Survey and inspection firms need a folding quadcopter drone that carries one heavy instrument at a time. The crew drives to the site in a van, and one person unfolds the aircraft by hand, without tools or loose parts. It flies on most working days, in rain too. The firm owns its aircraft and pays for every repair, so its own fitter must be able to change blades, motors and speed controllers with ordinary hand tools. Demand is about 100 aircraft a year.

The firm keeps its present batteries: 12 cells, 44.4 V, up to 42 Ah and 9 kg, 264 × 130 mm and from 50 to 91 mm high, held down with the crew's own straps. Drawing the battery lead from its plug takes up to 100 N. The instruments also stay. They bolt on with four M5 screws on a 25 × 75 mm pattern, and need an M12 five-way socket with 12 V, 5 A and a serial link.

| Target or limit | Value |
|---|---|
| Payload | 10 kg |
| Take-off mass, by flight rules | at most 25 kg |
| Aircraft without battery | at most 5.1 kg |
| Full thrust over take-off weight | at least 1.6 |
| Hover with battery, no payload | 1.1 h |
| Span over turning rotors | at most 1.7 m |
| Folded, length × width × height | at most 550 × 550 × 560 mm |
| Free height under the payload mounting | at least 260 mm |
| Touchdown at full mass | 0.5 m/s without damage |
| Weather | rain, -20 to 60 °C |
| Works cost without battery | at most €6,000 |

The designer's answer:

**What the loads come to**

1. **Thrust.** At 25 kg each rotor hovers on 25 × 9.81 / 4 = 61 N. A factor of 1.6 asks for 98 N; I size for 110 N. This load bends each arm and sets the hinge, tube and frame. A 9 kg pack and 10 kg of payload leave 6 kg for the aircraft.

**Rotors that fit the van**

2. **Rotor size.** Hover power falls as the rotor grows. At the 1.7 m limit, 655 mm rotors with the same gap between discs would lengthen each arm by 50 mm, and the folded pods would hang 24 mm above the ground. With 584 mm rotors they hang at 74 mm. The discs clear each other by 668 - 584 = 84 mm. A 450 mm rotor would need about 30% more ideal power.

3. **Drive.** Hover takes about 1.7 N m at 4,550 rpm, and 110 N takes 3 N m at 6,100 rpm. A direct-drive outrunner rated at 2 N m, 3.6 N m peak, covers both without a gearbox.

4. **Fold direction.** Arms folded sideways would clash: the hinges on one side are 286 mm apart, and each arm reaches 348 mm from its hinge to the pod's nose. They would need two levels. Folded down, the arms use the height that the legs already need. The blades turn up towards the body, because downward they would reach the ground.

**A hinge without play**

5. **Lock.** A plunger with 0.1 mm of play, 23 mm from the hinge pin, would let the rotor move 1.3 mm. Instead, an M38 × 1.5 collar draws the arm's flange against the fork. Lift presses the same faces together: 110 N × 310 mm = 34 N m, or 1.5 kN at their top, 23 mm above the pin. The collar leaves its thread after about six turns, slides out and stays on the arm, stopped by rivet heads. Disc springs give the hinge 1.7 N m of friction, which brakes a freed arm's fall.

6. **Leads through the hinge.** They run inside the arm, over a saddle 10 mm from the pin. Folding by 96° draws 12.3 mm × 1.68 rad = 20.6 mm of lead. A sprung slider in the root pays this out and takes it back; a loop in the body holds the spare length.

**Body, battery and ground**

7. **Two thin plates.** At the tray posts the two rear rotors bend the body with 220 N × 257 mm = 57 N m. One 3 mm plate, 174 mm wide, would see 217 MPa before any opening. Two 1.5 mm plates, 43.5 mm apart at mid-thickness, take it as 1.3 kN each: about 13 MPa where the upper plate is weakest, beside its middle hatch and the rib screws. Arm roots, webs and ribs tie them together.

8. **Battery above, payload below.** The pack slides in from the tail on rubber pads, meets a stop and is held by a turned-down latch with 1 mm of play. The payload hangs on steel inserts in the 3 mm tray. Their closed ends keep an overlong screw out of the battery.

9. **Legs.** Fixed 20 × 1.5 mm tubes splay 20.5° to skids 450 mm apart. Each leg gives about 120 N/mm at the skid, so a 0.5 m/s touchdown puts 750 N on it. With 133 mm of lever and a section modulus of 375 mm³, that is 265 MPa against a yield of about 500 MPa.

**Where the cost aim decides**

10. **Aluminium instead of carbon.** Carbon plates and tubes would be lighter. I choose 7075-T6 sheet, cut by laser, and tube that is only sawn and drilled. The arm tube reaches 42 MPa, so strength does not call for carbon. The price is mass.

11. **Little tooling.** At 100 a year the four walls are printed and the canopy is vacuum-formed over one tool. Blades justify moulds: 800 a year, plus spares.

**Power and rain**

12. **Current.** A loaded hover draws about 86 A, 21 A in each arm with 55 A peaks. The arm connectors carry 30 A, 60 A peak. A speed controller limits its own current, but not a short in its leads, which can start a fire; so each arm's feed starts at a 50 A fuse on the board, made for 500 V DC. Hover loads it to 42%, and the 55 A peaks stand 10% over its rating only for moments. The anti-spark battery plug is the isolator. Its wall has a 5 mm pad and ribs that lead the 100 N into four eyes, 25 N each.

13. **Water and heat.** Foam gaskets seal walls and canopy, and screened windows in the lower plate drain the bay. That plate cools radio and regulators; each finned pod cover cools its speed controller.

**How the pieces are made**

- Laser: frame plates, tray and latch in 7075; hub plates too, with their holes drilled in a jig.
- Turned, then milled: arm roots, sockets and collars in 7075; motor bases and bells in 6061.
- Milled: motor mounts, pod covers, webs and T-joints in 6061; leg sockets, ribs and propeller hubs in 7075.
- Turned: posts, spacers, pins and inserts. Shafts are hardened and ground.
- Nylon powder printing in PA12: walls, battery stop, lead sliders, anchors and liners. They need no draft.
- Injection moulding in PA6-GF30: blades, over aluminium bushes. Edges stay 0.8 mm thick so that they fill.
- Bought: stators, magnet rings, bearings, speed controllers, regulators, flight controller, radio, antennas, connectors, arm fuses, disc and wave springs, and fasteners. The sliders' return springs are coiled from stainless wire.

**Order of assembly**

1. Build motors, pods and propellers aside; balance the bells and propellers.
2. Join root, socket, pin, collar and tube. Feed the loom in from the root, tie it to its anchor, then pin and clamp the pod.
3. Screw battery stop, latch, board, regulators, radio, arms, webs, ribs and leg sockets to the lower plate.
4. Drop in the walls, connect the battery leads and close the upper plate.
5. Fit tray posts, flight controller, tray and legs, then canopy and propellers.

**Service**

- Blade: undo four hub screws and change the whole propeller for a balanced one.
- Speed controller: four cover screws, then two that hold it to the cover; its plugs are reached with the cover hanging.
- Motor: four more screws, from inside the pod, and the four hub screws that hold the propeller.
- Board, regulators and radio come out through hatches under the canopy. The arm fuses are soldered in, so when a shorted speed controller has blown one, the board is changed too.

**Check against the brief**

| Target | Verdict |
|---|---|
| Payload 10 kg | Tray met, about 105 MPa at full thrust against a yield of about 500 MPa; with the heaviest pack it depends on the take-off mass below |
| Take-off 25 kg | To be weighed: 5.89 + 9 + 10 = 24.89 kg, before the battery straps and the battery feed's fuse, for which the weight cut below must make room |
| Aircraft 5.1 kg | Missed: about 5.89 kg. Against point 10, tubes and upper plate must be carbon, which saves about 0.7 × (1 - 1.6 / 2.8) = 0.3 kg; the milled parts must lose the other 0.49 kg and the weight of the battery feed's fuse, with strength and cost worked out anew |
| Thrust factor 1.6 | 440 / 245 = 1.8 calculated; to be tested |
| Hover 1.1 h | Probably missed, to be tested: 86 A × 44.4 V × (14.89 / 25)^1.5 = 1,755 W, so 1,865 Wh last 1.06 h, to a flat pack; with the aircraft at 5.1 kg the same sum gives 1.15 h, which leaves under 5% of the pack to land on, so the lightened aircraft must be flown to prove it |
| Span 1.7 m | Met: 1.53 m |
| Folded size | Met: about 460 × 476 × 505 mm, blades turned up |
| Free height 260 mm | Met: 291 mm under the inserts |
| Touchdown 0.5 m/s | To be tested on the carbon legs, which break instead of bending: 265 MPa holds for aluminium ones; 1,500 N on 25 kg is 6.1 g, which puts about 105 × 6.1 / 1.8 = 360 MPa on the tray |
| Rain, -20 to 60 °C | To be tested |
| Flying on most working days | Not shown: fatigue of blades, arms and fold joints and wear of bearings and hinges must be worked out, then proved in an endurance run |
| Battery and payload interfaces | Met, but tight, with 1.3 mm between the tallest pack and the heads of the leg screws; M5 pattern and M12 socket as given |
| Lead pull 100 N | To be tested; about 0.2 mm of movement estimated |
| Unfolding by hand | Met: collars and latch stay on the aircraft |
| Fitter's repairs | Met for motors and speed controllers; blades change with hand tools, but the propeller then needs a balancer, so spares must come as whole propellers, balanced at the works and changed by their four hub screws; they cost more than a blade |
| €6,000 | Not costed, so parts, labour and tooling must be priced before release; served by laser-cut aluminium, sawn tube, printed walls and the formed canopy, but carbon tubes and upper plate will add to it |

Weak spots that I accept:

- A 1 m/s landing brings the legs to about 480 MPa, close to yield, and at about 11 g it can bend the loaded tray.
- Stop and latch are sized for about 1 g, so the pack must be strapped.
- A damaged arm tube is replaced with its socket, since the two are bonded and riveted.

Two I do not accept. Only 0.11 kg is left under the take-off limit, and the battery straps and one more fuse come out of it, so the aircraft must first lose weight as the table says. And the battery feed has no fuse, and a short between the plug and the arm fuses can start a fire. It needs a fuse at the plug that passes peaks of 220 A and breaks the pack's short-circuit current; its rating has to be worked out, and its place in the 79 mm between plug and terminals, above the radio. The ratings of this fuse and of the arm fuses have to be tested against a short, and at 60 °C against opening in flight, since one dead rotor brings the aircraft down.

The model that follows has neither the battery feed's fuse nor the weight cut with its carbon parts yet. Both must be in it before release; the balanced propellers change only the spares list.

design.py (build123d, millimetres) builds the pieces and their assembly, and ends with product, the parts list, where each made piece names the folder of its shop programs. Its other words: bodies: what moves as one, the first standing still; joins: how the copies of a body hold; joints: a tree, each at 0 in the pose drawn; stops: copies that meet at the end of a range; couples: gears, screws, belts and cables; springs: their two ends; cables: drawn only; order: each copy with the way it comes from, and how far; show: about six seconds of the product at work; carries: the load of its use; yearly: how many are made in a year; spec: the ratings, loads, sizes and flows of such a product; drives: what moves each axis; tools: tool points with their payload; balances: it walks, flies, swims or balances. Part 1 of 3:

FILE: design.py
"""Folding X quadcopter: 945 mm wheelbase, 10 kg payload. The nose points to -x."""
import functools
import math

from build123d import *


# ---- Layout
MOTOR_XY = 334                              # rotor axes, at the corners of a square
ARM_Z, ARM_ANGLE, ARM_REACH = 428, 52, 331  # arm axis: height, angle from x, body to rotor axis
CORNERS = [(-1, -1), (1, -1), (1, 1), (-1, 1)]  # front left, rear left, rear right, front right
ROTOR_ANGLES = [135, 35, 134, 44]
CLOCKWISE = [True, False, True, False]
COS, SIN = math.cos(math.radians(ARM_ANGLE)), math.sin(math.radians(ARM_ANGLE))
ROOT_X, ROOT_Y = MOTOR_XY - ARM_REACH * COS, MOTOR_XY - ARM_REACH * SIN
M3_CLEAR, M4_CLEAR, M5_CLEAR, WASHER_T = 3.4, 4.5, 5.5, 1
PITCH = {3: 0.5, 4: 0.7, 5: 0.8}
BLIND = {3: (7.5, 9), 4: (10, 12), 5: (12, 14.5)}  # blind holes: tapped and drilled depth

# ---- Centre frame
BODY_X, BODY_Y, BODY_R = 163, 87, 6
PLATE_T, DECK_GAP = 1.5, 42
LOWER_TOP, UPPER_UNDER = ARM_Z - DECK_GAP / 2, ARM_Z + DECK_GAP / 2
LOWER_UNDER, UPPER_TOP = LOWER_TOP - PLATE_T, UPPER_UNDER + PLATE_T
POST_D, END_SPACER = 6, (145, 31)
WEB_X, WEB_SPAN, WEB_T = 47, 36, 6          # fore-and-aft webs between legs and tray posts
WALL_T, WALL_INSET, EYE_WALL, EYE_T = 1.6, 0.5, 2.5, 3
WALL_GASKET, WALL_GAP, SEAM = (3.2, 1.5), 1, 0.2  # foam over and under the walls: width, thickness, and as squeezed; non-setting sealant at the roots
WALL_H = DECK_GAP - 2 * WALL_GAP
UPPER_WINDOWS = [(0, 0, 108, 88), (-96, 0, 64, 48), (98, 0, 68, 48)]  # x, y, length, width: hatches for board, regulators and radio
VENT_X, VENT, SCREEN_LAP, SCREEN_T = 36, (40, 60), 4, 0.5  # the bay breathes and drains through two screened windows
LOWER_WINDOWS = [(s * VENT_X, 0, *VENT) for s in (-1, 1)]

# ---- Tray. It takes a pack of 264 x 130, 50 to 91 high (12 cells, to 42 Ah), between a stop and a latch and strapped down, and the payload under it.
TRAY_Z, TRAY_T, TRAY_POST, TRAY_POST_AF, TRAY_SPACER_D = 300, 3, (77, 71), 8, 8
TRAY_POST_L = LOWER_UNDER - TRAY_Z - TRAY_T
TRAY_OUTLINE = [(-83, 77), (-17, 77), (8, 60), (52, 60), (70, 77), (83, 77)]
TRAY_WINDOWS = [(-50, 21, 104), (40, 36, 90)]  # middle, length, width
PAYLOAD_SCREW = (12.5, 37.5)                # four M5 on 25 x 75 under the centre of gravity
INSERT_D, INSERT_L, INSERT_HEAD, INSERT_THREAD, INSERT_PRESS = 8, 12, (11, 1), (7.5, 9.5), 0.06  # closed toward the pack; tapped and drilled depth
PACK_L, PACK_PLAY, PACK_PAD, PACK_PAD_X = 264, 1, (18, 128, 2), 72
STOP_DEPTH, STOP_W, STOP_T, STOP_FOOT, STOP_SCREW = 60, 22, 3, (-24, 14, 5), (8, 6)  # the pack's front stop; foot: from, to, thickness
LATCH_X, LATCH_W, LATCH_T, LATCH_DROP, LATCH_PIN_D = PACK_L / 2 + PACK_PLAY, 7.6, 5, 4.3, 3  # its rear latch; the pivot's depth under the plate
LATCH_L, LATCH_SPRING_H, LATCH_ROOM = STOP_DEPTH - 5 - LATCH_W / 2, 0.6, 0.3  # from the pivot to the middle of its round tip
BLOCK_X, BLOCK_Y, BLOCK_H, BLOCK_SCREWS = (-6, 14), (-12, 8), 8, [(1, -8), (10, 4.5)]  # the latch's fork, from the latch's face

# ---- Canopy, heights from its rim
CANOPY_T, CANOPY_INSET, CANOPY_R, SHOULDER_R, SKIRT_SLOPE = 1.6, 1, 12, 4, 0.08
GASKET_T, GASKET_W, GASKET_SQUEEZE = 4, 4.5, 1.3
RIM_Z = UPPER_TOP + GASKET_T - GASKET_SQUEEZE
CROWN = [(-175, 15, 14, 9), (-140, 28, 24, 11), (-105, 31, 27, 12), (-70, 33, 29, 12), (-35, 34, 30, 13), (0, 34, 30, 14),
         (35, 34, 30, 15), (70, 34, 30, 16), (105, 33, 29, 15), (140, 30, 25, 11), (175, 13, 11, 5)]  # x; height at the ridge, half way, edge
CROWN_HALF, CROWN_EDGE = 45, 95
# The hump rises from the crown like a prow. x; half its width at its buried foot; height of the ridge and of the flank half way out
HUMP = [(-45, 60, 27, 20), (-20, 66, 34, 25), (5, 73, 41, 31), (30, 79, 47, 38), (55, 82, 51, 43), (80, 82, 51, 43), (105, 78, 46, 39),
        (125, 66, 40, 33), (148, 46, 23, 19)]
HUMP_FOOT = 12
SEAT_H, SEAL_T = 24 + CANOPY_T, 0.5         # antenna landing and screw seats; their nylon washers
LANDING = (-83, 116, 58)                    # middle, length, width
DIMPLES = [(-10, -53), (-10, 53), (141, 0)]
CANOPY_SCREWS = [*DIMPLES, (-134, 0)]
GPS_X, GPS_D, GPS_H, GPS_SCREW = -89, 66, 18, 14
GPS_LEAD_ANGLE, GPS_LEAD_R, GPS_LEAD_Z, GPS_LEAD_D, GPS_HOLE = 157, 42, 9, 2.6, 14  # the hole passes the lead's plug

# ---- Fold joint: x along the arm from the body's face, z up. The collar is a union nut: it screws onto the root,
# and its lip draws the socket's flange against the fork's end.
ROOT_ROWS, ROOT_SCREW_Y = (-8, -40), 11
FLANGE_D, FLANGE_T, FLANGE_W, BACK_FLANGE_W, WAIST_D = 60, 6, 42, 33, 31  # the front flange fills the gap between walls and plates
ROOT_BACK, ROOT_FRONT = ROOT_ROWS[1] - FLANGE_T / 2, ROOT_ROWS[0] + FLANGE_T / 2
ROOT_BORE, ROOT_BORE_END, LEAD_HOLE, LEAD_HOLE_END = 28, 4, 22, 12
THREAD_D, THREAD_PITCH, THREAD_X, THREAD_END, UNDERCUT_D = 38, 1.5, -2, 7, 35.8  # M38 x 1.5
FORK_D, FORK_R, PIN_X, PIN_Z = 36, 9, 21, -6
FORK_END = PIN_X + FORK_R
FOLD_RANGE, STOP_R = 96, 3.2                # the socket's flange lies down on a flat under the cheeks; the flat's inside corner
CHEEK_PLAY, CHEEK_RAMP = 0.3, 4             # between the two stops the flange swings clear of the cheeks
TONGUE_W, TONGUE_R, BUSH, BUSH_FLANGE = 11, 7, (6, 8, 5), (13, 1)  # bush: bore, outside, length
SADDLE, SADDLE_R, HEEL_R = 10, 11.5, 5      # the tongue's top and back stand so far from the pin, and the leads bend round them
CHEEK_Y, SLOT_W, SLOT_ROOF, SLOT_R = -TONGUE_W / 2 - BUSH_FLANGE[1], 13.2, 12.5, 4.5  # the tongue is pressed against the cheek at CHEEK_Y
THRUST_T, SPRING_D, SPRING_H = 0.5, 12.5, 2.4  # three disc springs, 3.0 free: 600 N, which gives the hinge 1.7 N m of friction
SPRING_Y = THRUST_T - CHEEK_Y
PIN_D, PIN_SEAT_Y, PIN_THREAD_L, PIN_RELIEF, PIN_HEAD, PIN_KEY, PIN_PLAY = 6, -9, 7, 1.5, (12.6, 3.5), 3, 0.04
PIN_SHANK_L = SPRING_Y + SPRING_H - PIN_SEAT_Y
COLLAR_X, COLLAR_END, COLLAR_D, COLLAR_NOSE_D, COLLAR_TRAVEL = -1.5, 38, 42, 41, 38
COLLAR_BORE, RELIEF_D, RELIEF_X, LIP_X, LIP_D = THREAD_D - THREAD_PITCH, 38.3, (9.5, 12), 33, 33.2
FLUTES, FLUTE_D, FLUTE_DEPTH, FLUTE_X = 16, 8, 0.7, 15  # grip
ORING_X, ORING_CORD, GROOVE_W, GROOVE_D = 35.75, 1.5, 2, 35.6
SLEEVE_D, SLEEVE_END, SOCKET_FLOOR = 33, 85, 34
WINDOW, WINDOW_Z, WINDOW_R, LINER_T, LINER_PLAY = (16.4, 9), 8.8, 4.4, 1, 0.15  # way for the leads
TUBE_D, TUBE_WALL, TUBE_BORE, TUBE_X = 30, 1, 30.1, SOCKET_FLOOR + LINER_T
RIVET_D, RIVET_HOLE, RIVET_HEAD, RIVET_GRIP, CROSS_PIN_D = 3.2, 3.3, (6.4, 1), 2.7, 4  # ISO 16585 3.2 x 8, which grips 1.5 to 3
RIVET_X = COLLAR_END + COLLAR_TRAVEL + RIVET_HEAD[0] / 2  # the heads stop the loosened collar

# ---- Arm loom. It lies straight, tied to an anchor in the tube's outer end and to a slider in the root. The fold draws the slider out
# against a spring, which keeps the leads taut on the tongue and takes them back. Its spare length is a loop in the body.
LEAD_D, SIGNAL_D, LANES, LANE_H = 4.6, 2.4, (3.5, -1.2, -4.8), 3.5  # plus, minus and signal lead side by side; their height in slider and anchor
CUP_PLAY, CUP_WALL, CUP_FLOOR, CUP_SLOT = 0.3, 0.9, 1.5, (14, 6.2)  # the slot passes the leads' plugs
TAIL_W, TAIL_T, TIE, TIE_X, TIE_SEAT = 12, 4.4, (2.5, 1), -5.5, 1.2  # the tail that the leads are tied to; tie: width, thickness
SLIDER_X, SLIDER_SKIRT, SLIDER_TAIL = -31, 10, 10
ANCHOR_SKIRT, ANCHOR_TAIL, ANCHOR_RISE = 2, 19, 2  # its tail lifts the leads over the mount's pin
RETURN_D, RETURN_WIRE, RETURN_COILS, RETURN_FREE = 25, 1.3, 3, 47  # 7.5 N open, 20 N folded
TAKE_UP = round(math.radians(SADDLE + LEAD_D / 2), 3)  # mm of lead for each degree of fold

# ---- Motor pod: origin where the rotor axis meets the arm axis
POD_R, POD_TOP, POD_UNDER, CEILING = 33, 12, -10, 9
NOSE_X, NOSE_W, NOSE_LEAN = 38, 40, 4.5
CLAMP_END, CLAMP_D, NECK_X, NECK_END, NECK_R, TUBE_STOP, POD_PIN_X = -90, 35, -52, -36, 10, -39, -57
PINCH_X, PINCH_Y, LUG_R, LUG_Z, SLIT_W, SAW_D, SLIT_L = (-82, -70), 18, 3.8, 6, 1.5, 80, 29
CUTTER_R = 4.5                              # inside corners
POCKET_R, POD_LEAD_BORE, LEAD_BUSH_L = 31, 17, 10
COVER_SCREW_R, MOTOR_SCREW_R, PHASE_R, PHASE_ANGLES, PHASE_HOLE, PHASE_D = 28.5, 17.5, 25.5, (72, 90, 108), 6, 4
COVER_T, FIN_H, FIN_R, FIN_SLOTS, FIN_GAP, FOOT_X = 2, 4, 23, (5.5, 11.5, 17.5), 4, 32
LIGHT_X, LIGHT_W, LIGHT_H = 32.5, 26, 3.5
LIGHT_STEP = LIGHT_X - 1
ESC_R, ESC_T, ESC_SCREW_X, PAD_T = 27.5, 5, 6.5, 0.5
ESC_Z = POD_UNDER + PAD_T
# The pod's leads are plugged in with the cover hanging 35 below; half a turn of the cover then lays them round the controller's capacitors.
PHASE_LANES, SUPPLY_LANES = (23, 17.8, 12.6), (13.8, 19, 23.2)  # radii on which the phases, and plus, minus and signal, run into their sockets
PHASE_Z, SUPPLY_Z, BULLET, SOCKET_BLOCK = -1.8, 3.6, (5, 6), (10, 25.6, 4)  # the sockets' two rows; a plug's diameter and length; from, to, thickness
ESC_LIGHT = (17, 12, -3.2)
ANCHOR_X = TUBE_STOP - ANCHOR_SKIRT
TUBE_L = ARM_REACH + TUBE_STOP - LINER_T - TUBE_X

# ---- Motor
MOTOR_D, BELL_TOP, BELL_RIM, BELL_UNDER, SKIRT_Z = 68, 42, 38, 39.5, 16.5
SPIGOT_D, SPIGOT_Z, BASE_TOP, BASE_HUB_R = 26, 10, 15, 21
INLET_W, INLET_R = 25, 15.5                 # four notches in the base let air in under the coils, and rain out
STATOR_D, STATOR_Z, STACK_H, COIL_H, SLOTS, POLES = 62, 19.5, 15, 3, 24, 28
BEARING_BORE, BEARING_D, BEARING_W, BEARING_TOP, BASE_BORE = 10, 22, 6, 36, 19.5  # 6900
BEARING_SEAT, JOURNAL_D = BEARING_D + 0.02, BEARING_BORE + 0.005  # the outer rings are bonded in; k5
PRELOAD_H, BOND = 0.8, 0.06                 # the bearings' wave spring, 1.6 free; play of bonded seats
UPPER_SEAT = BEARING_W + PRELOAD_H
YOKE_BORE, BELL_SPIGOT_R, BELL_BOSS_R, INNER_RING_D = 65.6, 31, 14, 13.5
VENTS, VENT_R, VENT_L, VENT_W = 6, 27.5, 16, 4
TRIM_D, TRIM_DEPTH = 5, 1.2                 # pockets for balancing putty, between the vents
SHAFT_HEAD_D, SHAFT_HEAD_H, SHAFT_SHORT, SHAFT_R, BELL_LEAD, PRESS = 14, 2, 0.3, 0.5, 0.6, 0.03
SHAFT_HOLLOW = (6, 19)                      # drilled out from the head, under the hub plate

# ---- Propeller
PIVOT_R, PROP_R, EYE_R, EYE_H = 24, 292, 13, 6
EYE_BUSH_D, EYE_KEY = 13, (12, 2)           # moulded in, and keyed by a groove
HUB_T, HUB_PLATE_T, HUB_END_R, HUB_MID_R, HUB_BOSS, HUB_SCREW_R = 4, 2.5, 10, 17, (21, 23), 10.5
BLADE_PIN_D, PIN_NECK_D, PIN_HEAD_D, PIN_HEAD_H, FRICTION_T, FRICTION_D = 8, 6.5, 11, 1.2, 1, 18
WAVE_GAP = 0.7                              # for the wave spring, 2.2 free, under the blade, so that lift bears on the hub plate
HUB_GAP = WAVE_GAP + EYE_H + 2 * FRICTION_T
HUB_TOP = BELL_TOP + HUB_T + HUB_GAP + HUB_PLATE_T
BLADE_Z = HUB_TOP - HUB_PLATE_T - FRICTION_T - EYE_H / 2
PIN_SUNK = 0.2
PIN_SHOULDER = HUB_T + HUB_GAP - PIN_SUNK   # the pivot screw clamps the hub plate on this, not on the blade
BLADE_PIN_L = PIN_SHOULDER + HUB_PLATE_T - 0.4
BLADE_RANGE = 90
# From the pivot: span; leading and trailing edge; height of the leading edge; pitch; thickness; thickness at the edges
BLADE = [(5, 9, -9, 0, 0, 5.2, 4), (11, 11, -11.5, 0, 0, 5.2, 3.2), (17, 13, -17, 0.6, 3, 5, 2), (24, 14.5, -24, 3, 9, 4.6, 1.2),
         (32, 15, -29, 5, 13, 4.4, 0.8), (42, 15.5, -31.5, 6, 15, 4.4, 0.8), (56, 15.5, -32.5, 6.5, 16, 4.3, 0.8),
         (76, 15.5, -32, 6.5, 16, 4.1, 0.8), (104, 14.5, -29.5, 6, 15.5, 3.7, 0.8), (136, 13, -26, 5, 14.5, 3.3, 0.8),
         (172, 11.5, -22, 3.5, 13, 2.8, 0.8), (208, 10.5, -17.5, 2, 11, 2.4, 0.8), (240, 9.5, -13, 0.5, 9.5, 2, 0.8), (270, 8.5, -9, -1, 8, 1.6, 0.8)]
AEROFOIL = [(0, 0), (0.05, 0.55), (0.15, 0.88), (0.3, 1), (0.5, 0.87), (0.75, 0.5), (1, 0)]  # along the chord, share of the thickness
TIP_R = 6.5

# ---- Landing gear
SKID_Y, SKID_L, SKID_D, SKID_WALL, FOAM_D = 225, 378, 16, 1, 26
SKID_Z = FOAM_D / 2
LEG_ANGLE, LEG_D, LEG_WALL, TUBE_PLAY = 20.5, 20, 1.5, 0.1
LEG_TOP_Y = SKID_Y - (LOWER_UNDER - SKID_Z) * math.tan(math.radians(LEG_ANGLE))
LEG_SPAN = (LOWER_UNDER - SKID_Z) / math.cos(math.radians(LEG_ANGLE))
LEG_SOCKET_D, LEG_SOCKET_L, LEG_SEAT, LEG_BLOCK, LEG_BOLT = 25, 40, 7, 21, 15  # depths under the plate, along the leg
LEG_LEDGE, LEG_FILLET = 0.5, 9.5            # the cutter passes the clamp here
LEG_FOOT_W, LEG_FOOT_T, LEG_FOOT_IN, LEG_SCREW_X, LEG_SCREWS = 46, 6, 29, 18, (-24, 1)
LEG_LUG_W, LEG_LUG_Y, LEG_PINCH_Y, LEG_PINCH_Z, LEG_SLIT, LEG_SAW_D, LEG_SAW_AT = 12, 21, 17, -33, 1.2, 40, (26.5, -33)
RIB_T, RIB_EDGE, RIB_CHORD = 8, 4, 6
TEE_L, TEE_D, TEE_W, TEE_FLAT, TEE_H, TEE_SHOULDER, TEE_SEAT, TEE_BOLT = 38, 19, 24, 3.3, 32, 11, 10, 25  # the foam stands 3.5 proud of its round belly
LEG_L = LEG_SPAN - LEG_SEAT - TEE_SEAT

# ---- Electrics
BOARD_L, BOARD_W, BOARD_R, BOARD_T, BOARD_HOLE, STANDOFF_H = 100, 84, 4, 2, (44, 37.5), 10
BOARD_Z = LOWER_TOP + STANDOFF_H
BOARD_TOP = BOARD_Z + BOARD_T
OUTLET_AT, OUTLET_PITCH, OUTLET_L, OUTLET_H = (34, 24), 7.2, 28, 8.4  # XT60
TERMINAL_AT, TERMINAL_W, TERMINAL_PINS, TERMINAL_PITCH, TERMINAL_PIN, TERMINAL_HOLE, LUG_L = (41.5, 8.5), 13, 5, 2.54, 1.1, 1.5, 20
BOOT_T = 1                                  # the terminals' insulating covers
AUX_AT, AUX_PITCH, AUX_L, AUX_H, SENSE_AT, SENSE_H = (-36, 7.5), 5, 22, 5.2, (4, 36), 7  # XT30 and JST GH
FUSE_ROWS, FUSE_D, FUSE_L, FUSE_PITCH = (6.5, 19.5), 10.3, 38, 32  # one for each arm, across the board's middle
PLUG_W, PLUG_H, PLUG_SCREW, PLUG_PAD = 28, 13, 19, 5
PLUG_RIB_H, PLUG_RIB_R, PLUG_RIB_PLAY = 5, 3, 0.3  # the ribs round the plug's pad: height, inside corner, play to each plate
PLUG_PULL = 100                             # N, to draw the battery's lead out of the plug
PORT = 2                                    # sockets stand out of their cases
REGULATOR_AT, REGULATOR, REGULATOR_OUT = (-88, 16), (44, 30, 12), -14
RADIO_X, RADIO, RADIO_PORT, COAX_X, COAX_L = 100, (58, 44, 13), (15, 17), -20, 12
PILOT_X, PILOT, PILOT_PLATE, PILOT_PLATE_T, DAMPER_AT, DAMPER_H = 25, (70, 44, 15), (58, 114), 2, (22, 51), 10  # the plate bridges the hatch
PILOT_SIDE_PORT = -28
UNIT_SCREW = (16, 10)                       # regulators, radio and flight controller
PILOT_Z = UPPER_TOP + DAMPER_H + PILOT_PLATE_T
ANTENNA_AT, ANTENNA_L, SMA_HOLE = (97, 75), 79, 6.5
PAYLOAD_SOCKET_D, SOCKET_PAD = 12, 3        # in the right wall, outside a web's window
BOBBIN_D, BOBBIN_H, BOBBIN_STUD = 22, 28, 8

UP = (Align.CENTER, Align.CENTER, Align.MIN)
DOWN = (Align.CENTER, Align.CENTER, Align.MAX)


def four(x, y, about=0, across=0):
    return [(about + sx * x, across + sy * y) for sx, sy in CORNERS]


def ring(radius, count=4, start=45):
    turns = [math.radians(start + 360 * k / count) for k in range(count)]
    return [(radius * math.cos(t), radius * math.sin(t)) for t in turns]


def on_arm(corner, along, across):
    """A point of an arm's frame in the plan of the body."""
    return corner[0] * (ROOT_X + along * COS - across * SIN), corner[1] * (ROOT_Y + along * SIN + across * COS)


def on_leg(y, z):
    """A point beside the leg's top (y outward, z up) in the leg's own slanted frame."""
    t = math.radians(LEG_ANGLE)
    return y * math.cos(t) + z * math.sin(t), z * math.cos(t) - y * math.sin(t)


ROOT_SCREWS = [(x, s * ROOT_SCREW_Y) for x in ROOT_ROWS for s in (-1, 1)]
ROOT_HOLES = [on_arm(corner, *p) for corner in CORNERS for p in ROOT_SCREWS]
RIB_HOLES = [p for y in LEG_SCREWS for p in four(LEG_SCREW_X, LEG_TOP_Y + y)]
WEB_HOLES = [p for s in (-1, 1) for p in four(WEB_X + s * WEB_SPAN / 2, TRAY_POST[1])]
SPACERS, TRAY_POSTS = four(*END_SPACER), four(*TRAY_POST)
ANTENNAS = [(ANTENNA_AT[0], s * ANTENNA_AT[1]) for s in (-1, 1)]
REGULATORS = [(REGULATOR_AT[0], s * REGULATOR_AT[1]) for s in (-1, 1)]
AUX_OUTLETS = [(AUX_AT[0], s * AUX_AT[1]) for s in (-1, 1)]
FUSES = [(0, s * y) for y in FUSE_ROWS for s in (-1, 1)]
UNIT_HOLES = [p for x, y in [*REGULATORS, (RADIO_X, 0)] for p in four(*UNIT_SCREW, x, y)]
STOP_HOLES = [(STOP_SCREW[0] - PACK_L / 2, s * STOP_SCREW[1]) for s in (-1, 1)]
BLOCK_HOLES = [(LATCH_X + x, y) for x, y in BLOCK_SCREWS]
FRAME_HOLES = ROOT_HOLES + WEB_HOLES + SPACERS
TERMINALS = four(*TERMINAL_AT)[1:3]
PINCHES = [(x, s * PINCH_Y) for x in PINCH_X for s in (-1, 1)]
PHASE_HOLES = [ring(PHASE_R, 1, angle)[0] for angle in PHASE_ANGLES]
PIVOTS = [(PIVOT_R, 0), (-PIVOT_R, 0)]
GPS_SCREWS = [(GPS_X + x, y) for x, y in ring(GPS_SCREW, 3, 0)]
GROMMET_AT = (GPS_X + ring(GPS_LEAD_R, 1, GPS_LEAD_ANGLE)[0][0], ring(GPS_LEAD_R, 1, GPS_LEAD_ANGLE)[0][1])
SEAT_Z = RIM_Z + SEAT_H


def octagon(inset=0.0, radius=BODY_R):
    """The body's plan: its cut corners stand square to the arms."""
    face, x, y = ROOT_X * COS + ROOT_Y * SIN - inset, BODY_X - inset, BODY_Y - inset
    quarter = [(x, (face - x * COS) / SIN), ((face - y * SIN) / COS, y)]
    half = quarter + [(-u, v) for u, v in quarter[::-1]]
    with BuildSketch() as plan:
        Polygon(*half, *[(-u, -v) for u, v in half], align=None)
        fillet(plan.vertices(), radius)
    return plan.sketch


def lathe_section(points, plane=Plane.XZ):
    with BuildSketch(plane) as section:
        Polygon(*points, align=None)
    return section.sketch


def drilled(points, d, z, depth):
    """Holes along z in the part that is being built: from z down, or up for a negative depth."""
    with Locations(*[(x, y, z) for x, y in points]):
        Cylinder(d / 2, abs(depth), align=DOWN if depth > 0 else UP, mode=Mode.SUBTRACT)


def tapped(points, z, way=1, d=3):
    """Blind tapped holes: way 1 from above, -1 from below."""
    for size, depth in zip((d, d - PITCH[d]), BLIND[d]):
        drilled(points, size, z, way * depth)


def cross_hole(at, d, length, rotation=(90, 0, 0)):
    with Locations(at):
        Cylinder(d / 2, length, rotation=rotation, mode=Mode.SUBTRACT)


def washer(bore, outside, thickness):
    with BuildPart() as disc:
        Cylinder(outside / 2, thickness, align=UP)
        Hole(bore / 2)
    return disc.part


# ======== Centre frame

def frame_plate(holes, windows):
    """holes: pairs of places and diameter."""
    with BuildPart() as plate:
        with BuildSketch():
            add(octagon())
            for x, y, length, width in windows:
                with Locations((x, y)):
                    RectangleRounded(length, width, 6, mode=Mode.SUBTRACT)
        extrude(amount=PLATE_T)
        for places, d in [*holes, (FRAME_HOLES, M3_CLEAR), (RIB_HOLES, M4_CLEAR), (TRAY_POSTS, M5_CLEAR)]:
            drilled(places, d, PLATE_T, PLATE_T)
    return plate.part


def make_lower_plate():
    """It is also the heat sink of radio and regulators."""
    return frame_plate([(four(*BOARD_HOLE) + UNIT_HOLES + STOP_HOLES + BLOCK_HOLES, M3_CLEAR), (ANTENNAS, SMA_HOLE)], LOWER_WINDOWS)


def make_upper_plate():
    return frame_plate([(CANOPY_SCREWS + four(*DAMPER_AT, PILOT_X), M3_CLEAR)], UPPER_WINDOWS)


def make_vent_screen():
    """Self-adhesive, water-repellent filter mesh: it passes air, and keeps spray and grit out."""
    with BuildPart() as screen:
        with BuildSketch():
            RectangleRounded(VENT[0] + 2 * SCREEN_LAP, VENT[1] + 2 * SCREEN_LAP, 6 + SCREEN_LAP)
        extrude(amount=SCREEN_T)
    return screen.part


def make_tray():
    with BuildPart() as tray:
        with BuildSketch() as plan:
            Polygon(*[(x, -y) for x, y in TRAY_OUTLINE], *TRAY_OUTLINE[::-1], align=None)
            fillet(plan.vertices(), 4)
            for x, length, width in TRAY_WINDOWS:
                with Locations((x, 0)):
                    RectangleRounded(length, width, 6, mode=Mode.SUBTRACT)
        extrude(amount=TRAY_T)
        drilled(TRAY_POSTS, M5_CLEAR, TRAY_T, TRAY_T)
        drilled(four(*PAYLOAD_SCREW), INSERT_D, TRAY_T, TRAY_T)
    return tray.part


def make_payload_insert():
    """Knurled, and pressed into the tray from above. The payload hangs on its head, and a screw that is too long bottoms in it, short of the pack."""
    shank, (head, high) = (INSERT_D + INSERT_PRESS) / 2, INSERT_HEAD
    with BuildPart() as insert:
        revolve(lathe_section([(0, -INSERT_L), (shank - 0.4, -INSERT_L), (shank - 0.1, 0.3 - INSERT_L), (shank - 0.1, -TRAY_T - 1), (shank, -TRAY_T - 0.5), (shank, 0),
                               (head / 2, 0), (head / 2, high - 0.4), (head / 2 - 0.4, high), (0, high)]), Axis.Z)
        for d, depth in zip((5, 5 - PITCH[5]), INSERT_THREAD):
            drilled([(0, 0)], d, -INSERT_L, -depth)
    return insert.part


def make_battery_pad():
    """The pack lies on two of these, clear of the inserts' heads."""
    with BuildPart() as pad:
        with BuildSketch():
            RectangleRounded(*PACK_PAD[:2], 3)
        extrude(amount=PACK_PAD[2])
    return pad.part


def make_battery_stop():
    """It hangs under the lower plate; the pack meets its face at x = 0, and is then centred."""
    front, back, foot = STOP_FOOT
    with BuildPart() as stop:
        with Locations((front, 0, 0)):
            Box(back - front, STOP_W, foot, align=(Align.MIN, Align.CENTER, Align.MAX))
        extrude(lathe_section([(-STOP_W / 2, 0), (-STOP_W / 4, -STOP_DEPTH), (STOP_W / 4, -STOP_DEPTH), (STOP_W / 2, 0)], Plane.YZ), amount=STOP_T, dir=(-1, 0, 0))
        extrude(lathe_section([(-STOP_T, -foot), (front, -foot), (-STOP_T, -STOP_DEPTH)]), amount=STOP_T / 2, both=True)
        drilled([(x + PACK_L / 2, y) for x, y in STOP_HOLES], M3_CLEAR, 0, foot)
    return stop.part


def make_battery_latch():
    """A turn button, pivot at the origin. It hangs behind the pack, whose push runs along the pivot; turned up, it lets the pack pass under it."""
    with BuildPart() as latch:
        with BuildSketch():
            SlotCenterPoint((LATCH_L / 2, 0), (0, 0), LATCH_W)
        extrude(amount=LATCH_T)
        drilled([(0, 0)], LATCH_PIN_D + 0.1, LATCH_T, LATCH_T)
    return latch.part


def make_latch_block():
    """Its top, at z = 0, lies under the lower plate. The floor of its slot stops the latch just past plumb."""
    (x0, x1), (y0, y1) = BLOCK_X, BLOCK_Y
    with BuildPart() as block:
        with BuildSketch():
            with Locations(((x0 + x1) / 2, (y0 + y1) / 2)):
                RectangleRounded(x1 - x0, y1 - y0, 2)
            with Locations((-LATCH_SPRING_H, -LATCH_W / 2 - LATCH_ROOM)):
                Rectangle(LATCH_SPRING_H + LATCH_T, y1 - y0, align=Align.MIN, mode=Mode.SUBTRACT)
        extrude(amount=-BLOCK_H)
        drilled(BLOCK_SCREWS, 3, 0, BLOCK_H)
        cross_hole(((x0 + x1) / 2, 0, -LATCH_DROP), LATCH_PIN_D - 0.02, x1 - x0, (0, 90, 0))
    return block.part


def make_controller_plate():
    with BuildPart() as plate:
        with BuildSketch():
            RectangleRounded(*PILOT_PLATE, 6)
        extrude(amount=PILOT_PLATE_T)
        drilled(four(*DAMPER_AT) + four(*UNIT_SCREW), M3_CLEAR, PILOT_PLATE_T, PILOT_PLATE_T)
    return plate.part


def post(length):
    with BuildPart() as rod:
        Cylinder(POST_D / 2, length, align=UP)
        chamfer(rod.edges().filter_by(GeomType.CIRCLE), 0.3)
        tapped([(0, 0)], length)
        tapped([(0, 0)], 0, -1)
    return rod.part


def make_spacer():
    return post(DECK_GAP)


def make_canopy_post():
    return post(SEAT_Z - CANOPY_T - UPPER_TOP)


def make_tray_post():
    with BuildPart() as rod:
        with BuildSketch():
            RegularPolygon(TRAY_POST_AF / 2, 6, major_radius=False)
        extrude(amount=TRAY_POST_L)
        tapped([(0, 0)], TRAY_POST_L, 1, 5)
        tapped([(0, 0)], 0, -1, 5)
    return rod.part


def make_tray_spacer():
    """One bolt draws both plates, this and the tray post into one column."""
    return washer(M5_CLEAR, TRAY_SPACER_D, DECK_GAP)


def rib(span, thickness, d):
    """A frame that stands between the plates, along y, with two screws from each."""
    with BuildPart() as frame:
        with BuildSketch(Plane.YZ):
            Rectangle(span + 2 * RIB_EDGE, DECK_GAP)
            RectangleRounded(span - 2 * RIB_EDGE, DECK_GAP - 2 * RIB_CHORD, CUTTER_R, mode=Mode.SUBTRACT)
        extrude(amount=thickness / 2, both=True)
        for way in (1, -1):
            tapped([(0, -span / 2), (0, span / 2)], way * DECK_GAP / 2, way, d)
    return frame.part


def make_shear_web():
    return rib(WEB_SPAN, WEB_T, 3)


def at_root(corner, along, across):
    """A rectangle in the plan of the body, between two places along an arm and two across it."""
    points = [on_arm(corner, along[i], across[j]) for i, j in ((0, 0), (1, 0), (1, 1), (0, 1))]
    return points if corner[0] * corner[1] * (along[1] - along[0]) * (across[1] - across[0]) > 0 else points[::-1]


def wall(corners, side, spacers, spacer_d, toward):
    """The wall between two arms, on that side of their roots. Its ends turn in along the roots' flanges, and it has an eye at top and bottom for each spacer."""
    edge = side * (FLANGE_W / 2 + SEAM)
    with BuildPart() as panel:
        with BuildSketch():
            add(octagon(WALL_INSET, BODY_R - WALL_INSET))
            add(octagon(WALL_INSET + WALL_T, BODY_R - WALL_INSET - WALL_T), mode=Mode.SUBTRACT)
            Polygon(*[on_arm(corner, x, edge) for corner, ends in zip(corners, ((-15, 40), (40, -15))) for x in ends], align=None, mode=Mode.INTERSECT)
            for corner in corners:
                Polygon(*at_root(corner, (ROOT_FRONT - FLANGE_T, -WALL_T), (edge, edge + side * WALL_T)), align=None)
        extrude(amount=WALL_H)
        with BuildSketch(Plane.XY, Plane.XY.offset(WALL_H - EYE_T)):
            for x, y in spacers:
                SlotCenterPoint((x + 15 * toward[0], y + 15 * toward[1]), (x, y), spacer_d + 2 * EYE_WALL)
            add(octagon(WALL_INSET + 1, BODY_R), mode=Mode.INTERSECT)
        extrude(amount=EYE_T)
        drilled(spacers, spacer_d + 0.4, WALL_H, WALL_H)
    return panel.part


def side_wall():
    return wall(CORNERS[2:], 1, TRAY_POSTS[2:], TRAY_SPACER_D, (0, 1))


def make_side_wall():
    return side_wall()


def make_socket_wall():
    centre = (-WEB_X, BODY_Y - WALL_INSET - SOCKET_PAD / 2, WALL_H / 2)
    with BuildPart() as panel:
        add(side_wall())
        with Locations(centre):  # pad and opening for the payload socket
            Cylinder(PAYLOAD_SOCKET_D, SOCKET_PAD, rotation=(90, 0, 0))
        cross_hole(centre, PAYLOAD_SOCKET_D + 0.3, SOCKET_PAD)
    return panel.part


def end_wall():
    return wall(CORNERS[1:3], -1, SPACERS[1:3], POST_D, (1, 0))


def make_nose_wall():
    return end_wall()


def make_tail_wall():
    """A frame of ribs leads the battery plug's push and pull into all four eyes. Behind the gaskets it reaches to the plates, which stop it up and down."""
    face, between_eyes = BODY_X - WALL_INSET, 2 * (END_SPACER[1] - POST_D / 2 - EYE_WALL)
    width = between_eyes + 2 * EYE_T
    with BuildPart() as panel:
        add(end_wall())
        with BuildSketch(Plane.YZ.offset(face - 1)):  # pad and opening for the battery plug
            with Locations((0, WALL_H / 2)):
                Rectangle(width, WALL_H)
        extrude(amount=1 - PLUG_PAD)
        with BuildSketch(Plane.YZ.offset(face - PLUG_PAD)):
            with Locations((0, WALL_H / 2)):
                Rectangle(width, DECK_GAP - 2 * PLUG_RIB_PLAY)
                RectangleRounded(between_eyes, WALL_H - 2 * EYE_T, PLUG_RIB_R, mode=Mode.SUBTRACT)
        extrude(amount=-PLUG_RIB_H)
        with Locations((face, 0, WALL_H / 2)):
            Box(12, PLUG_W + 0.6, PLUG_H + 0.6, mode=Mode.SUBTRACT)
        for side in (-1, 1):
            cross_hole((face, side * PLUG_SCREW, WALL_H / 2), M3_CLEAR, 12, (0, 90, 0))
    return panel.part


def make_wall_gasket():
    """It runs round the body on the walls' edges; at each arm it steps back from the collar, and lies against the root's flange."""
    width, thickness = WALL_GASKET
    reach = FLANGE_W / 2 + 2.5
    with BuildPart() as gasket:
        with BuildSketch():
            add(octagon(WALL_INSET, BODY_R - WALL_INSET))
            add(octagon(WALL_INSET + width, BODY_R - WALL_INSET - width), mode=Mode.SUBTRACT)
            for corner in CORNERS:
                Polygon(*at_root(corner, (ROOT_FRONT, THREAD_X), (-reach, reach)), align=None)
                Polygon(*at_root(corner, (THREAD_X, 0), (-THREAD_D / 4, THREAD_D / 4)), align=None, mode=Mode.SUBTRACT)
        extrude(amount=thickness)
    return gasket.part


@functools.cache
def canopy_form(inset=0.0, foot=0.0):
    """The canopy as a solid, inset from its outer skin and starting at the height foot."""
    with BuildPart() as crown:
        for x, ridge, half, edge in CROWN:
            with BuildSketch(Plane.YZ.offset(x)):
                with BuildLine():
                    right = [(CROWN_HALF, half - inset), (CROWN_EDGE, edge - inset)]
                    arch = [*[(-y, z) for y, z in right[::-1]], (0, ridge - inset), *right]
                    Spline(*arch)
                    Polyline(arch[-1], (CROWN_EDGE, -40), (-CROWN_EDGE, -40), arch[0])
                make_face()
        loft()
    with BuildPart() as hump:
        for x, width, ridge, flank in HUMP:
            with BuildSketch(Plane.YZ.offset(x)):
                with BuildLine():
                    arch = [(0, ridge - inset), (width / 2, flank - inset), (width - 0.6 * inset, HUMP_FOOT - 0.6 * inset)]
                    for side in (1, -1):
                        Spline(*[(side * y, z) for y, z in arch], tangents=[(side, -0.15), (side, -1.2)])
                    Line((-arch[-1][0], arch[-1][1]), arch[-1])
                make_face()
        loft()
    with BuildPart() as hollows:
        x, length, width = LANDING
        for rise in (0, 20):
            with BuildSketch(Plane.XY.offset(SEAT_H - inset + rise)):
                with Locations((x, 0)):
                    grow = rise + 0.3 * inset
                    RectangleRounded(length + 2 * grow, width + 2 * grow, 8 + grow)
        loft(ruled=True)
        with Locations(*[(x, y, SEAT_H - inset) for x, y in DIMPLES]):
            Cone(5 + 0.3 * inset, 21 + 0.3 * inset, 20, align=UP)
    with BuildPart() as form:
        for z in (foot, 60):
            with BuildSketch(Plane.XY.offset(z)):
                add(octagon(CANOPY_INSET + inset + z * SKIRT_SLOPE, CANOPY_R - inset - z * SKIRT_SLOPE))
        loft(ruled=True)
        add(crown.part, mode=Mode.INTERSECT)
        fillet(form.faces().sort_by(Axis.Z)[-1].edges(), SHOULDER_R - inset)
        add(hump.part)
        add(hollows.part, mode=Mode.SUBTRACT)
    return form.part


def make_canopy():
    with BuildPart() as canopy:
        add(canopy_form())
        add(canopy_form(CANOPY_T, -1), mode=Mode.SUBTRACT)
        drilled(CANOPY_SCREWS + GPS_SCREWS, M3_CLEAR, SEAT_H + 1, CANOPY_T + 2)
        drilled([GROMMET_AT], GPS_HOLE, SEAT_H + 1, CANOPY_T + 2)
    return canopy.part


def make_gasket():
    with BuildPart() as gasket:
        with BuildSketch():
            add(octagon(0, 10))
            add(octagon(GASKET_W, 10 - GASKET_W), mode=Mode.SUBTRACT)
        extrude(amount=GASKET_T)
    return gasket.part


# ======== Fold joint and arm

def fork_slot():
    """From above. Its mouth is flared, to lead the tongue in."""
    with BuildSketch() as slot:
        near = CHEEK_Y + SLOT_W
        Polygon((THREAD_END, near), (THREAD_END, CHEEK_Y), (FORK_END - 2, CHEEK_Y), (FORK_END + 14, CHEEK_Y - 4), (FORK_END + 14, near + 4),
                (FORK_END - 2, near), align=None)
        fillet(slot.vertices().group_by(Axis.X)[0], SLOT_R)
    return slot.sketch


def cheek_relief():
    """From the side: from the fork's end, which is the open stop, round under the pin and clear of the socket's flange, to the flat on which that comes to rest."""
    pin, down, along = Vector(PIN_X, PIN_Z), Vector(1, 0).rotate(Axis.Z, -FOLD_RANGE), Vector(0, -1).rotate(Axis.Z, -FOLD_RANGE)
    rest = pin + down * FORK_R + along * CHEEK_RAMP
    corner, top = rest + along * ((THREAD_END - rest.X) / along.X), PIN_Z + CHEEK_RAMP
    with BuildSketch(Plane.XZ) as relief:
        with BuildLine():
            arc = CenterArc(pin, FORK_R - CHEEK_PLAY, 0, -FOLD_RANGE)
            Polyline(arc @ 1, rest, corner, (THREAD_END, -DECK_GAP / 2), (FORK_END + 10, -DECK_GAP / 2), (FORK_END + 10, top + 10), (FORK_END + CHEEK_PLAY, top + 10),
                     (FORK_END + CHEEK_PLAY, top + CHEEK_RAMP), arc @ 0)
        make_face()
        fillet(relief.vertices().sort_by_distance(corner)[0], STOP_R)
    return relief.sketch


def make_arm_root():
    back, flange, waist, fork, thread = ROOT_BACK + FLANGE_T, FLANGE_D / 2, WAIST_D / 2, FORK_D / 2, THREAD_D / 2
    with BuildPart() as root:
        revolve(lathe_section([(ROOT_BACK, ROOT_BORE / 2 + 0.5), (ROOT_BACK, flange), (back, flange), (back, waist), (ROOT_FRONT - FLANGE_T, waist),
                               (ROOT_FRONT - FLANGE_T, flange), (ROOT_FRONT, flange), (ROOT_FRONT, UNDERCUT_D / 2), (THREAD_X, UNDERCUT_D / 2),
                               (THREAD_X, thread), (THREAD_END - thread + fork, thread), (THREAD_END, fork), (FORK_END - 0.5, fork), (FORK_END, fork - 0.5),
                               (FORK_END, 0), (LEAD_HOLE_END, 0), (LEAD_HOLE_END, LEAD_HOLE / 2), (ROOT_BORE_END, LEAD_HOLE / 2),
                               (ROOT_BORE_END, ROOT_BORE / 2), (ROOT_BACK + 0.5, ROOT_BORE / 2)], Plane.XY), Axis.X)
        Box(120, FLANGE_W, DECK_GAP, mode=Mode.INTERSECT)
        with Locations(*[(ROOT_ROWS[1], side * (BACK_FLANGE_W / 2 + 5), 0) for side in (-1, 1)]):
            Box(FLANGE_T, 10, DECK_GAP, mode=Mode.SUBTRACT)
        with BuildSketch(Plane.XY.offset(SLOT_ROOF)):  # the roof keeps the leads away from the collar
            add(fork_slot())
        extrude(amount=-DECK_GAP, mode=Mode.SUBTRACT)
        extrude(cheek_relief(), amount=FORK_D, both=True, mode=Mode.SUBTRACT)
        for d, start in ((4, -FORK_D), (PIN_D, PIN_SEAT_Y), (PIN_HEAD[0], 0)):  # the pin's thread, seat and head
            cross_hole((PIN_X, start + FORK_D / 2, PIN_Z), d, FORK_D)
        tapped(ROOT_SCREWS, DECK_GAP / 2)
        tapped(ROOT_SCREWS, -DECK_GAP / 2, -1)
    return root.part


def make_hinge_pin():
    """Its shoulder, at z = 0, seats in the far cheek and sets the springs' length; its head is borne by the near cheek."""
    shank, head, top = (PIN_D - PIN_PLAY) / 2, (PIN_HEAD[0] - PIN_PLAY) / 2, PIN_SHANK_L + PIN_HEAD[1]
    with BuildPart() as pin:
        revolve(lathe_section([(0, -PIN_THREAD_L), (1.5, -PIN_THREAD_L), (2, 0.5 - PIN_THREAD_L), (2, -PIN_RELIEF), (1.5, -PIN_RELIEF), (1.5, 0), (shank - 0.3, 0), (shank, 0.3),
                               (shank, PIN_SHANK_L), (head - 0.3, PIN_SHANK_L), (head, PIN_SHANK_L + 0.3), (head, top), (0, top)]), Axis.Z)
        with BuildSketch(Plane.XY.offset(top)):
            RegularPolygon(PIN_KEY / 2, 6, major_radius=False)
        extrude(amount=-2.5, mode=Mode.SUBTRACT)
        drilled([(0, 0)], PIN_KEY, top - 2.5, 0.7)
    return pin.part


def lead_window(inset=0.0):
    with BuildSketch() as window:
        with Locations((0, WINDOW_Z)):
            RectangleRounded(WINDOW[0] - 2 * inset, WINDOW[1] - 2 * inset, WINDOW_R - inset)
    return window.sketch


def make_arm_socket():
    sleeve, flange, bore = SLEEVE_D / 2, FORK_D / 2, TUBE_BORE / 2
    with BuildPart() as socket:
        revolve(lathe_section([(FORK_END, 0), (FORK_END, flange - 1), (FORK_END + 1, flange), (LIP_X, flange), (LIP_X, sleeve), (SLEEVE_END - 0.6, sleeve),
                               (SLEEVE_END, sleeve - 0.6), (SLEEVE_END, bore + 0.3), (SLEEVE_END - 0.3, bore), (SOCKET_FLOOR, bore),
                               (SOCKET_FLOOR, 0)], Plane.XY), Axis.X)
        with BuildSketch(Plane.XZ) as tongue:
            with Locations((PIN_X - SADDLE, PIN_Z - TONGUE_R)):
                Rectangle(SADDLE + FORK_R, SADDLE + TONGUE_R, align=Align.MIN)
            for corner, radius in zip(tongue.vertices().group_by(Axis.X)[0].sort_by(Axis.Y), (HEEL_R, SADDLE_R)):
                fillet(tongue.vertices().sort_by_distance(corner)[0], radius)
        extrude(amount=TONGUE_W / 2, both=True)
        with BuildSketch(Plane.YZ.offset(FORK_END)):
            add(lead_window())
        extrude(amount=SOCKET_FLOOR - FORK_END, mode=Mode.SUBTRACT)
        cross_hole((PIN_X, 0, PIN_Z), BUSH[1], TONGUE_W)
        cross_hole((RIVET_X, 0, 0), RIVET_HOLE, SLEEVE_D + 1)
    return socket.part


def make_lead_liner():
    """It keeps the leads off the edges of the socket's window; the tube traps its flange."""
    with BuildPart() as liner:
        with BuildSketch(Plane.YZ.offset(SOCKET_FLOOR)):
            Circle(TUBE_D / 2 - LINER_PLAY)
        extrude(amount=LINER_T)
        with BuildSketch(Plane.YZ.offset(FORK_END + LINER_PLAY)):
            add(lead_window(LINER_PLAY))
        extrude(until=Until.NEXT)
        with BuildSketch(Plane.YZ.offset(FORK_END)):
            add(lead_window(LINER_PLAY + LINER_T))
        extrude(amount=TUBE_X - FORK_END, mode=Mode.SUBTRACT)
        ends = liner.faces().filter_by(Axis.X).sort_by(Axis.X)
        fillet(ends[0].inner_wires()[0].edges() + ends[-1].inner_wires()[0].edges(), 0.6)
    return liner.part


TAIL_TOP = LANE_H - LEAD_D / 2


def lead_cup(bore, skirt, tail):
    """A cup that fits a bore, open toward +x, its floor's face at x = 0. The leads pass the floor and lie on a tail behind it, which has a groove for their tie."""
    outer = bore / 2 - CUP_PLAY
    with BuildPart() as cup:
        revolve(lathe_section([(-CUP_FLOOR, 0), (-CUP_FLOOR, outer - 0.5), (0.5 - CUP_FLOOR, outer), (skirt, outer), (skirt, outer - CUP_WALL),
                               (0, outer - CUP_WALL), (0, 0)], Plane.XY), Axis.X)
        with BuildSketch(Plane.YZ):
            with Locations((0, TAIL_TOP + CUP_SLOT[1] / 2)):
                SlotOverall(*CUP_SLOT)
        extrude(amount=-CUP_FLOOR, mode=Mode.SUBTRACT)
        with Locations((-CUP_FLOOR, 0, TAIL_TOP)):
            Box(tail - CUP_FLOOR, TAIL_W, TAIL_T, align=(Align.MAX, Align.CENTER, Align.MAX))
        with Locations((TIE_X, 0, TAIL_TOP - TAIL_T)):
            Box(TIE[0] + 0.4, TAIL_W, TIE_SEAT, align=UP, mode=Mode.SUBTRACT)
    return cup.part

def make_lead_slider():
    """It runs in the root's bore, with the return spring in its cup."""
    return lead_cup(ROOT_BORE, SLIDER_SKIRT, SLIDER_TAIL)


def make_lead_anchor():
    """Its flange lies on the tube's outer end and takes the loom's pull off the controller's plugs; the mount's pin runs through its tail, under the leads."""
    bore, pin = TUBE_D - 2 * TUBE_WALL, POD_PIN_X - ANCHOR_X
    with BuildPart() as anchor:
        add(lead_cup(bore, ANCHOR_SKIRT, ANCHOR_TAIL))
        with BuildSketch(Plane.YZ.offset(ANCHOR_SKIRT - LINER_T)):
            Circle(TUBE_D / 2 - LINER_PLAY)
            Circle(bore / 2 - CUP_PLAY - CUP_WALL, mode=Mode.SUBTRACT)
        extrude(amount=LINER_T)
        extrude(lathe_section([(TIE_X - TIE[0], TAIL_TOP), (pin + 1, TAIL_TOP + ANCHOR_RISE), (-ANCHOR_TAIL, TAIL_TOP + ANCHOR_RISE), (-ANCHOR_TAIL, TAIL_TOP)]),
                amount=TAIL_W / 2, both=True)
        cross_hole((pin, 0, 0), CROSS_PIN_D + 0.4, TAIL_W)
    return anchor.part


def make_return_spring():
    return washer(RETURN_D - 2 * RETURN_WIRE, RETURN_D, ROOT_BORE_END - SLIDER_X)


def make_lock_collar():
    outer, nose, bore, lip, groove = COLLAR_D / 2, COLLAR_NOSE_D / 2, COLLAR_BORE / 2, LIP_D / 2, GROOVE_W / 2
    with BuildPart() as collar:
        revolve(lathe_section([(COLLAR_X, THREAD_D / 2), (COLLAR_X, nose), (0.5, nose), (1, outer), (COLLAR_END - 0.8, outer), (COLLAR_END, outer - 0.8),
                               (COLLAR_END, lip), (ORING_X + groove, lip), (ORING_X + groove, GROOVE_D / 2), (ORING_X - groove, GROOVE_D / 2),
                               (ORING_X - groove, lip), (LIP_X, lip), (LIP_X, bore), (RELIEF_X[1], bore), (RELIEF_X[1], RELIEF_D / 2),
                               (RELIEF_X[0], RELIEF_D / 2), (RELIEF_X[0], THREAD_D / 2)], Plane.XY), Axis.X)
        with BuildSketch(Plane.YZ.offset(FLUTE_X)):
            with PolarLocations(outer + FLUTE_D / 2 - FLUTE_DEPTH, FLUTES):
                Circle(FLUTE_D / 2)
        extrude(amount=COLLAR_END - FLUTE_X, mode=Mode.SUBTRACT)
    return collar.part


def tube(d, wall_t, length, holes=()):
    """Along x from 0; holes: place, diameter and turn about the tube."""
    with BuildPart() as pipe:
        with BuildSketch(Plane.YZ):
            Circle(d / 2)
            Circle(d / 2 - wall_t, mode=Mode.SUBTRACT)
        extrude(amount=length)
        for x, size, turn in holes:
            cross_hole((x, 0, 0), size, d + 2, (turn, 0, 0))
    return pipe.part


ARM_TUBE_HOLES = [(RIVET_X - TUBE_X, RIVET_HOLE, 90), (ARM_REACH + POD_PIN_X - TUBE_X, CROSS_PIN_D + 0.2, 90)]
LEG_TUBE_HOLES = [(TEE_BOLT - TEE_SEAT, M3_CLEAR, 0), (LEG_L + LEG_SEAT - LEG_BOLT, M3_CLEAR, 0)]
SKID_TUBE_HOLES = [(SKID_L / 2, M3_CLEAR, 90)]


def make_arm_tube():
    return tube(TUBE_D, TUBE_WALL, TUBE_L, ARM_TUBE_HOLES)


# ======== Motor pod

def round_inside_corners(sketch, radius, where):
    fillet([v for v in sketch.vertices() if where(v)], radius)


def pod_plan(neck):
    """The pod from above: motor seat and nose, with or without the neck and its screw lugs."""
    with BuildSketch() as plan:
        Circle(POD_R)
        Rectangle(NOSE_X, NOSE_W, align=(Align.MIN, Align.CENTER))
        round_inside_corners(plan, 6.5, lambda v: 0 < v.X < POD_R)
        fillet(plan.vertices().group_by(Axis.X)[-1], 2)
        if neck:
            Rectangle(-CLAMP_END, CLAMP_D, align=(Align.MAX, Align.CENTER))
            round_inside_corners(plan, 12, lambda v: -POD_R < v.X < 0)
            with Locations(*PINCHES):
                Circle(LUG_R)
            round_inside_corners(plan, 2.2, lambda v: CLAMP_END < v.X < NECK_X and abs(v.Y) < PINCH_Y)
    return plan.sketch


def clamp_section():
    with BuildSketch() as section:
        Circle(CLAMP_D / 2)
        Rectangle(2 * (PINCH_Y + LUG_R) + 2, 2 * LUG_Z)
        round_inside_corners(section, CUTTER_R, lambda v: abs(v.X) < CLAMP_D / 2)
    return section.sketch


def pod_pocket():
    with BuildSketch() as pocket:
        Circle(POCKET_R)
        with Locations(*ring(COVER_SCREW_R)):
            Circle(3.5, mode=Mode.SUBTRACT)
        fillet([v for v in pocket.vertices() if abs(v.Y) > 1], CUTTER_R)
        with Locations((LIGHT_X - 10, 0)):
            RectangleRounded(20, LIGHT_W, CUTTER_R)
    return pocket.sketch


NOSE_SLOPE = [(NOSE_X - NOSE_LEAN, POD_TOP), (NOSE_X, POD_UNDER + LIGHT_H + 1)]


def make_motor_mount():
    with BuildPart() as mount:
        with BuildSketch(Plane.YZ.offset(CLAMP_END)):
            add(clamp_section())
        extrude(amount=NECK_X - CLAMP_END)
        with BuildSketch(Plane.YZ.offset(NECK_X)):
            RectangleRounded(CLAMP_D, CLAMP_D, NECK_R)
        extrude(amount=NECK_END - NECK_X)
        with Locations((NECK_END, 0, POD_UNDER)):
            Box(100, 100, POD_TOP - POD_UNDER, align=(Align.MIN, Align.CENTER, Align.MIN))
        extrude(pod_plan(True), amount=CLAMP_D, both=True, mode=Mode.INTERSECT)
        with BuildSketch(Plane.XY.offset(POD_UNDER)):  # room for the speed controller
            add(pod_pocket())
        extrude(amount=CEILING - POD_UNDER, mode=Mode.SUBTRACT)
        with Locations((LIGHT_STEP, 0, POD_UNDER)):  # step for the light
            Box(10, 50, LIGHT_H, align=(Align.MIN, Align.CENTER, Align.MIN), mode=Mode.SUBTRACT)
        with BuildSketch(Plane.XZ):  # the nose leans back
            Polygon(*NOSE_SLOPE, (NOSE_X + 5, POD_TOP), align=None)
        extrude(amount=NOSE_W, both=True, mode=Mode.SUBTRACT)
        with BuildSketch(Plane.YZ.offset(CLAMP_END)):
            Circle(TUBE_BORE / 2)
        extrude(amount=TUBE_STOP - CLAMP_END, mode=Mode.SUBTRACT)
        with Locations((CLAMP_END, 0, 0)):
            Cone(TUBE_BORE / 2 + 0.5, TUBE_BORE / 2, 0.5, rotation=(0, 90, 0), align=UP, mode=Mode.SUBTRACT)
        cross_hole((NECK_END, 0, 0), POD_LEAD_BORE, 18, (0, 90, 0))
        with Locations((CLAMP_END + SLIT_L - SAW_D / 2, 0, 0)):  # sawn slit
            Cylinder(SAW_D / 2, SLIT_W, mode=Mode.SUBTRACT)
        drilled(PINCHES, 6, CLAMP_D, CLAMP_D - LUG_Z)
        drilled(PINCHES, M3_CLEAR, LUG_Z, LUG_Z)
        drilled(PINCHES, 3, 0, CLAMP_D)
        cross_hole((POD_PIN_X, 0, 0), CROSS_PIN_D - 0.02, CLAMP_D + 1)
        drilled([(0, 0)], SPIGOT_D + 0.06, POD_TOP, POD_TOP - CEILING)
        drilled(ring(MOTOR_SCREW_R), M4_CLEAR, POD_TOP, POD_TOP - CEILING)
        drilled(PHASE_HOLES, PHASE_HOLE, POD_TOP, POD_TOP - CEILING)
        tapped(ring(COVER_SCREW_R), POD_UNDER, -1)
    return mount.part


ESC_SCREWS = [(ESC_SCREW_X, 0), (-ESC_SCREW_X, 0)]


def cover_feet():
    """Across the nose; the light's notch leaves a foot at each corner."""
    with BuildSketch() as feet:
        with Locations((FOOT_X, 0)):
            Rectangle(NOSE_X - FOOT_X, NOSE_W, align=(Align.MIN, Align.CENTER))
        fillet(feet.vertices(), 2)
    return feet.sketch


def make_mount_cover():
    """Top face at z = 0. It closes the pod and is the speed controller's heat sink."""
    with BuildPart() as cover:
        extrude(pod_plan(False), amount=COVER_T, dir=(0, 0, -1))
        with BuildSketch(Plane.XY.offset(-COVER_T)):
            Circle(FIN_R)
            with Locations(*[(0, s * y) for y in FIN_SLOTS for s in (-1, 1)]):
                Rectangle(3 * FIN_R, FIN_GAP, mode=Mode.SUBTRACT)
            add(cover_feet())
        extrude(amount=-FIN_H)
        with BuildSketch():
            with Locations((LIGHT_STEP + 10, 0)):
                RectangleRounded(20, LIGHT_W + 0.4, 2.2)
        extrude(amount=-COVER_T - FIN_H, mode=Mode.SUBTRACT)
        drilled(ring(COVER_SCREW_R), M3_CLEAR, 0, COVER_T)
        drilled(ESC_SCREWS, 3, 0, COVER_T + FIN_H)
    return cover.part


# ======== Motor, all heights from the arm axis

def air_inlets():
    with BuildSketch() as inlets:
        with PolarLocations(INLET_R + 12, 4):
            RectangleRounded(24, INLET_W, CUTTER_R)
    return inlets.sketch


def make_motor_base():
    spigot, seat, lower_top, upper_under = SPIGOT_D / 2, BEARING_SEAT / 2, SPIGOT_Z + BEARING_W, BEARING_TOP - UPPER_SEAT
    with BuildPart() as base:
        revolve(lathe_section([(seat + 0.3, SPIGOT_Z), (spigot - 0.4, SPIGOT_Z), (spigot, SPIGOT_Z + 0.4), (spigot, POD_TOP), (POD_R, POD_TOP),
                               (POD_R, BASE_TOP), (BASE_HUB_R, BASE_TOP), (BASE_HUB_R, STATOR_Z), (spigot, STATOR_Z), (spigot, BEARING_TOP - 0.5),
                               (spigot - 0.5, BEARING_TOP), (seat + 0.3, BEARING_TOP), (seat, BEARING_TOP - 0.3), (seat, upper_under),
                               (BASE_BORE / 2, upper_under), (BASE_BORE / 2, lower_top), (seat, lower_top), (seat, SPIGOT_Z + 0.3)]), Axis.Z)
        drilled(ring(MOTOR_SCREW_R), 4, STATOR_Z, STATOR_Z - POD_TOP)
        extrude(air_inlets(), amount=BEARING_TOP, both=True, mode=Mode.SUBTRACT)
    return base.part


def make_bell():
    rim, spigot, bore = MOTOR_D / 2, (YOKE_BORE - BOND) / 2, BEARING_BORE / 2
    with BuildPart() as bell:
        revolve(lathe_section([(bore, BEARING_TOP), (INNER_RING_D / 2, BEARING_TOP), (INNER_RING_D / 2, BEARING_TOP + 0.5), (BELL_BOSS_R, BEARING_TOP + 0.5),
                               (BELL_BOSS_R, BELL_UNDER), (BELL_SPIGOT_R, BELL_UNDER), (BELL_SPIGOT_R, BEARING_TOP), (spigot - 0.4, BEARING_TOP),
                               (spigot, BEARING_TOP + 0.4), (spigot, BELL_RIM), (rim, BELL_RIM), (rim, BELL_TOP - 2.5), (rim - 2.5, BELL_TOP),
                               (bore + BELL_LEAD, BELL_TOP), (bore, BELL_TOP - BELL_LEAD)]), Axis.Z)
        with BuildSketch(Plane.XY.offset(BELL_TOP)):
            with PolarLocations(VENT_R, VENTS, 30):
                SlotOverall(VENT_L, VENT_W, rotation=90)
        extrude(amount=BELL_UNDER - BELL_TOP, mode=Mode.SUBTRACT)
        drilled(ring(VENT_R, VENTS, 0), TRIM_D, BELL_UNDER, -TRIM_DEPTH)
        drilled(ring(HUB_SCREW_R), 3, BELL_TOP, BELL_TOP - BEARING_TOP)
    return bell.part


SHAFT_END, SHAFT_TAP, SHAFT_DRILL = SPIGOT_Z + SHAFT_SHORT, 8.5, 11
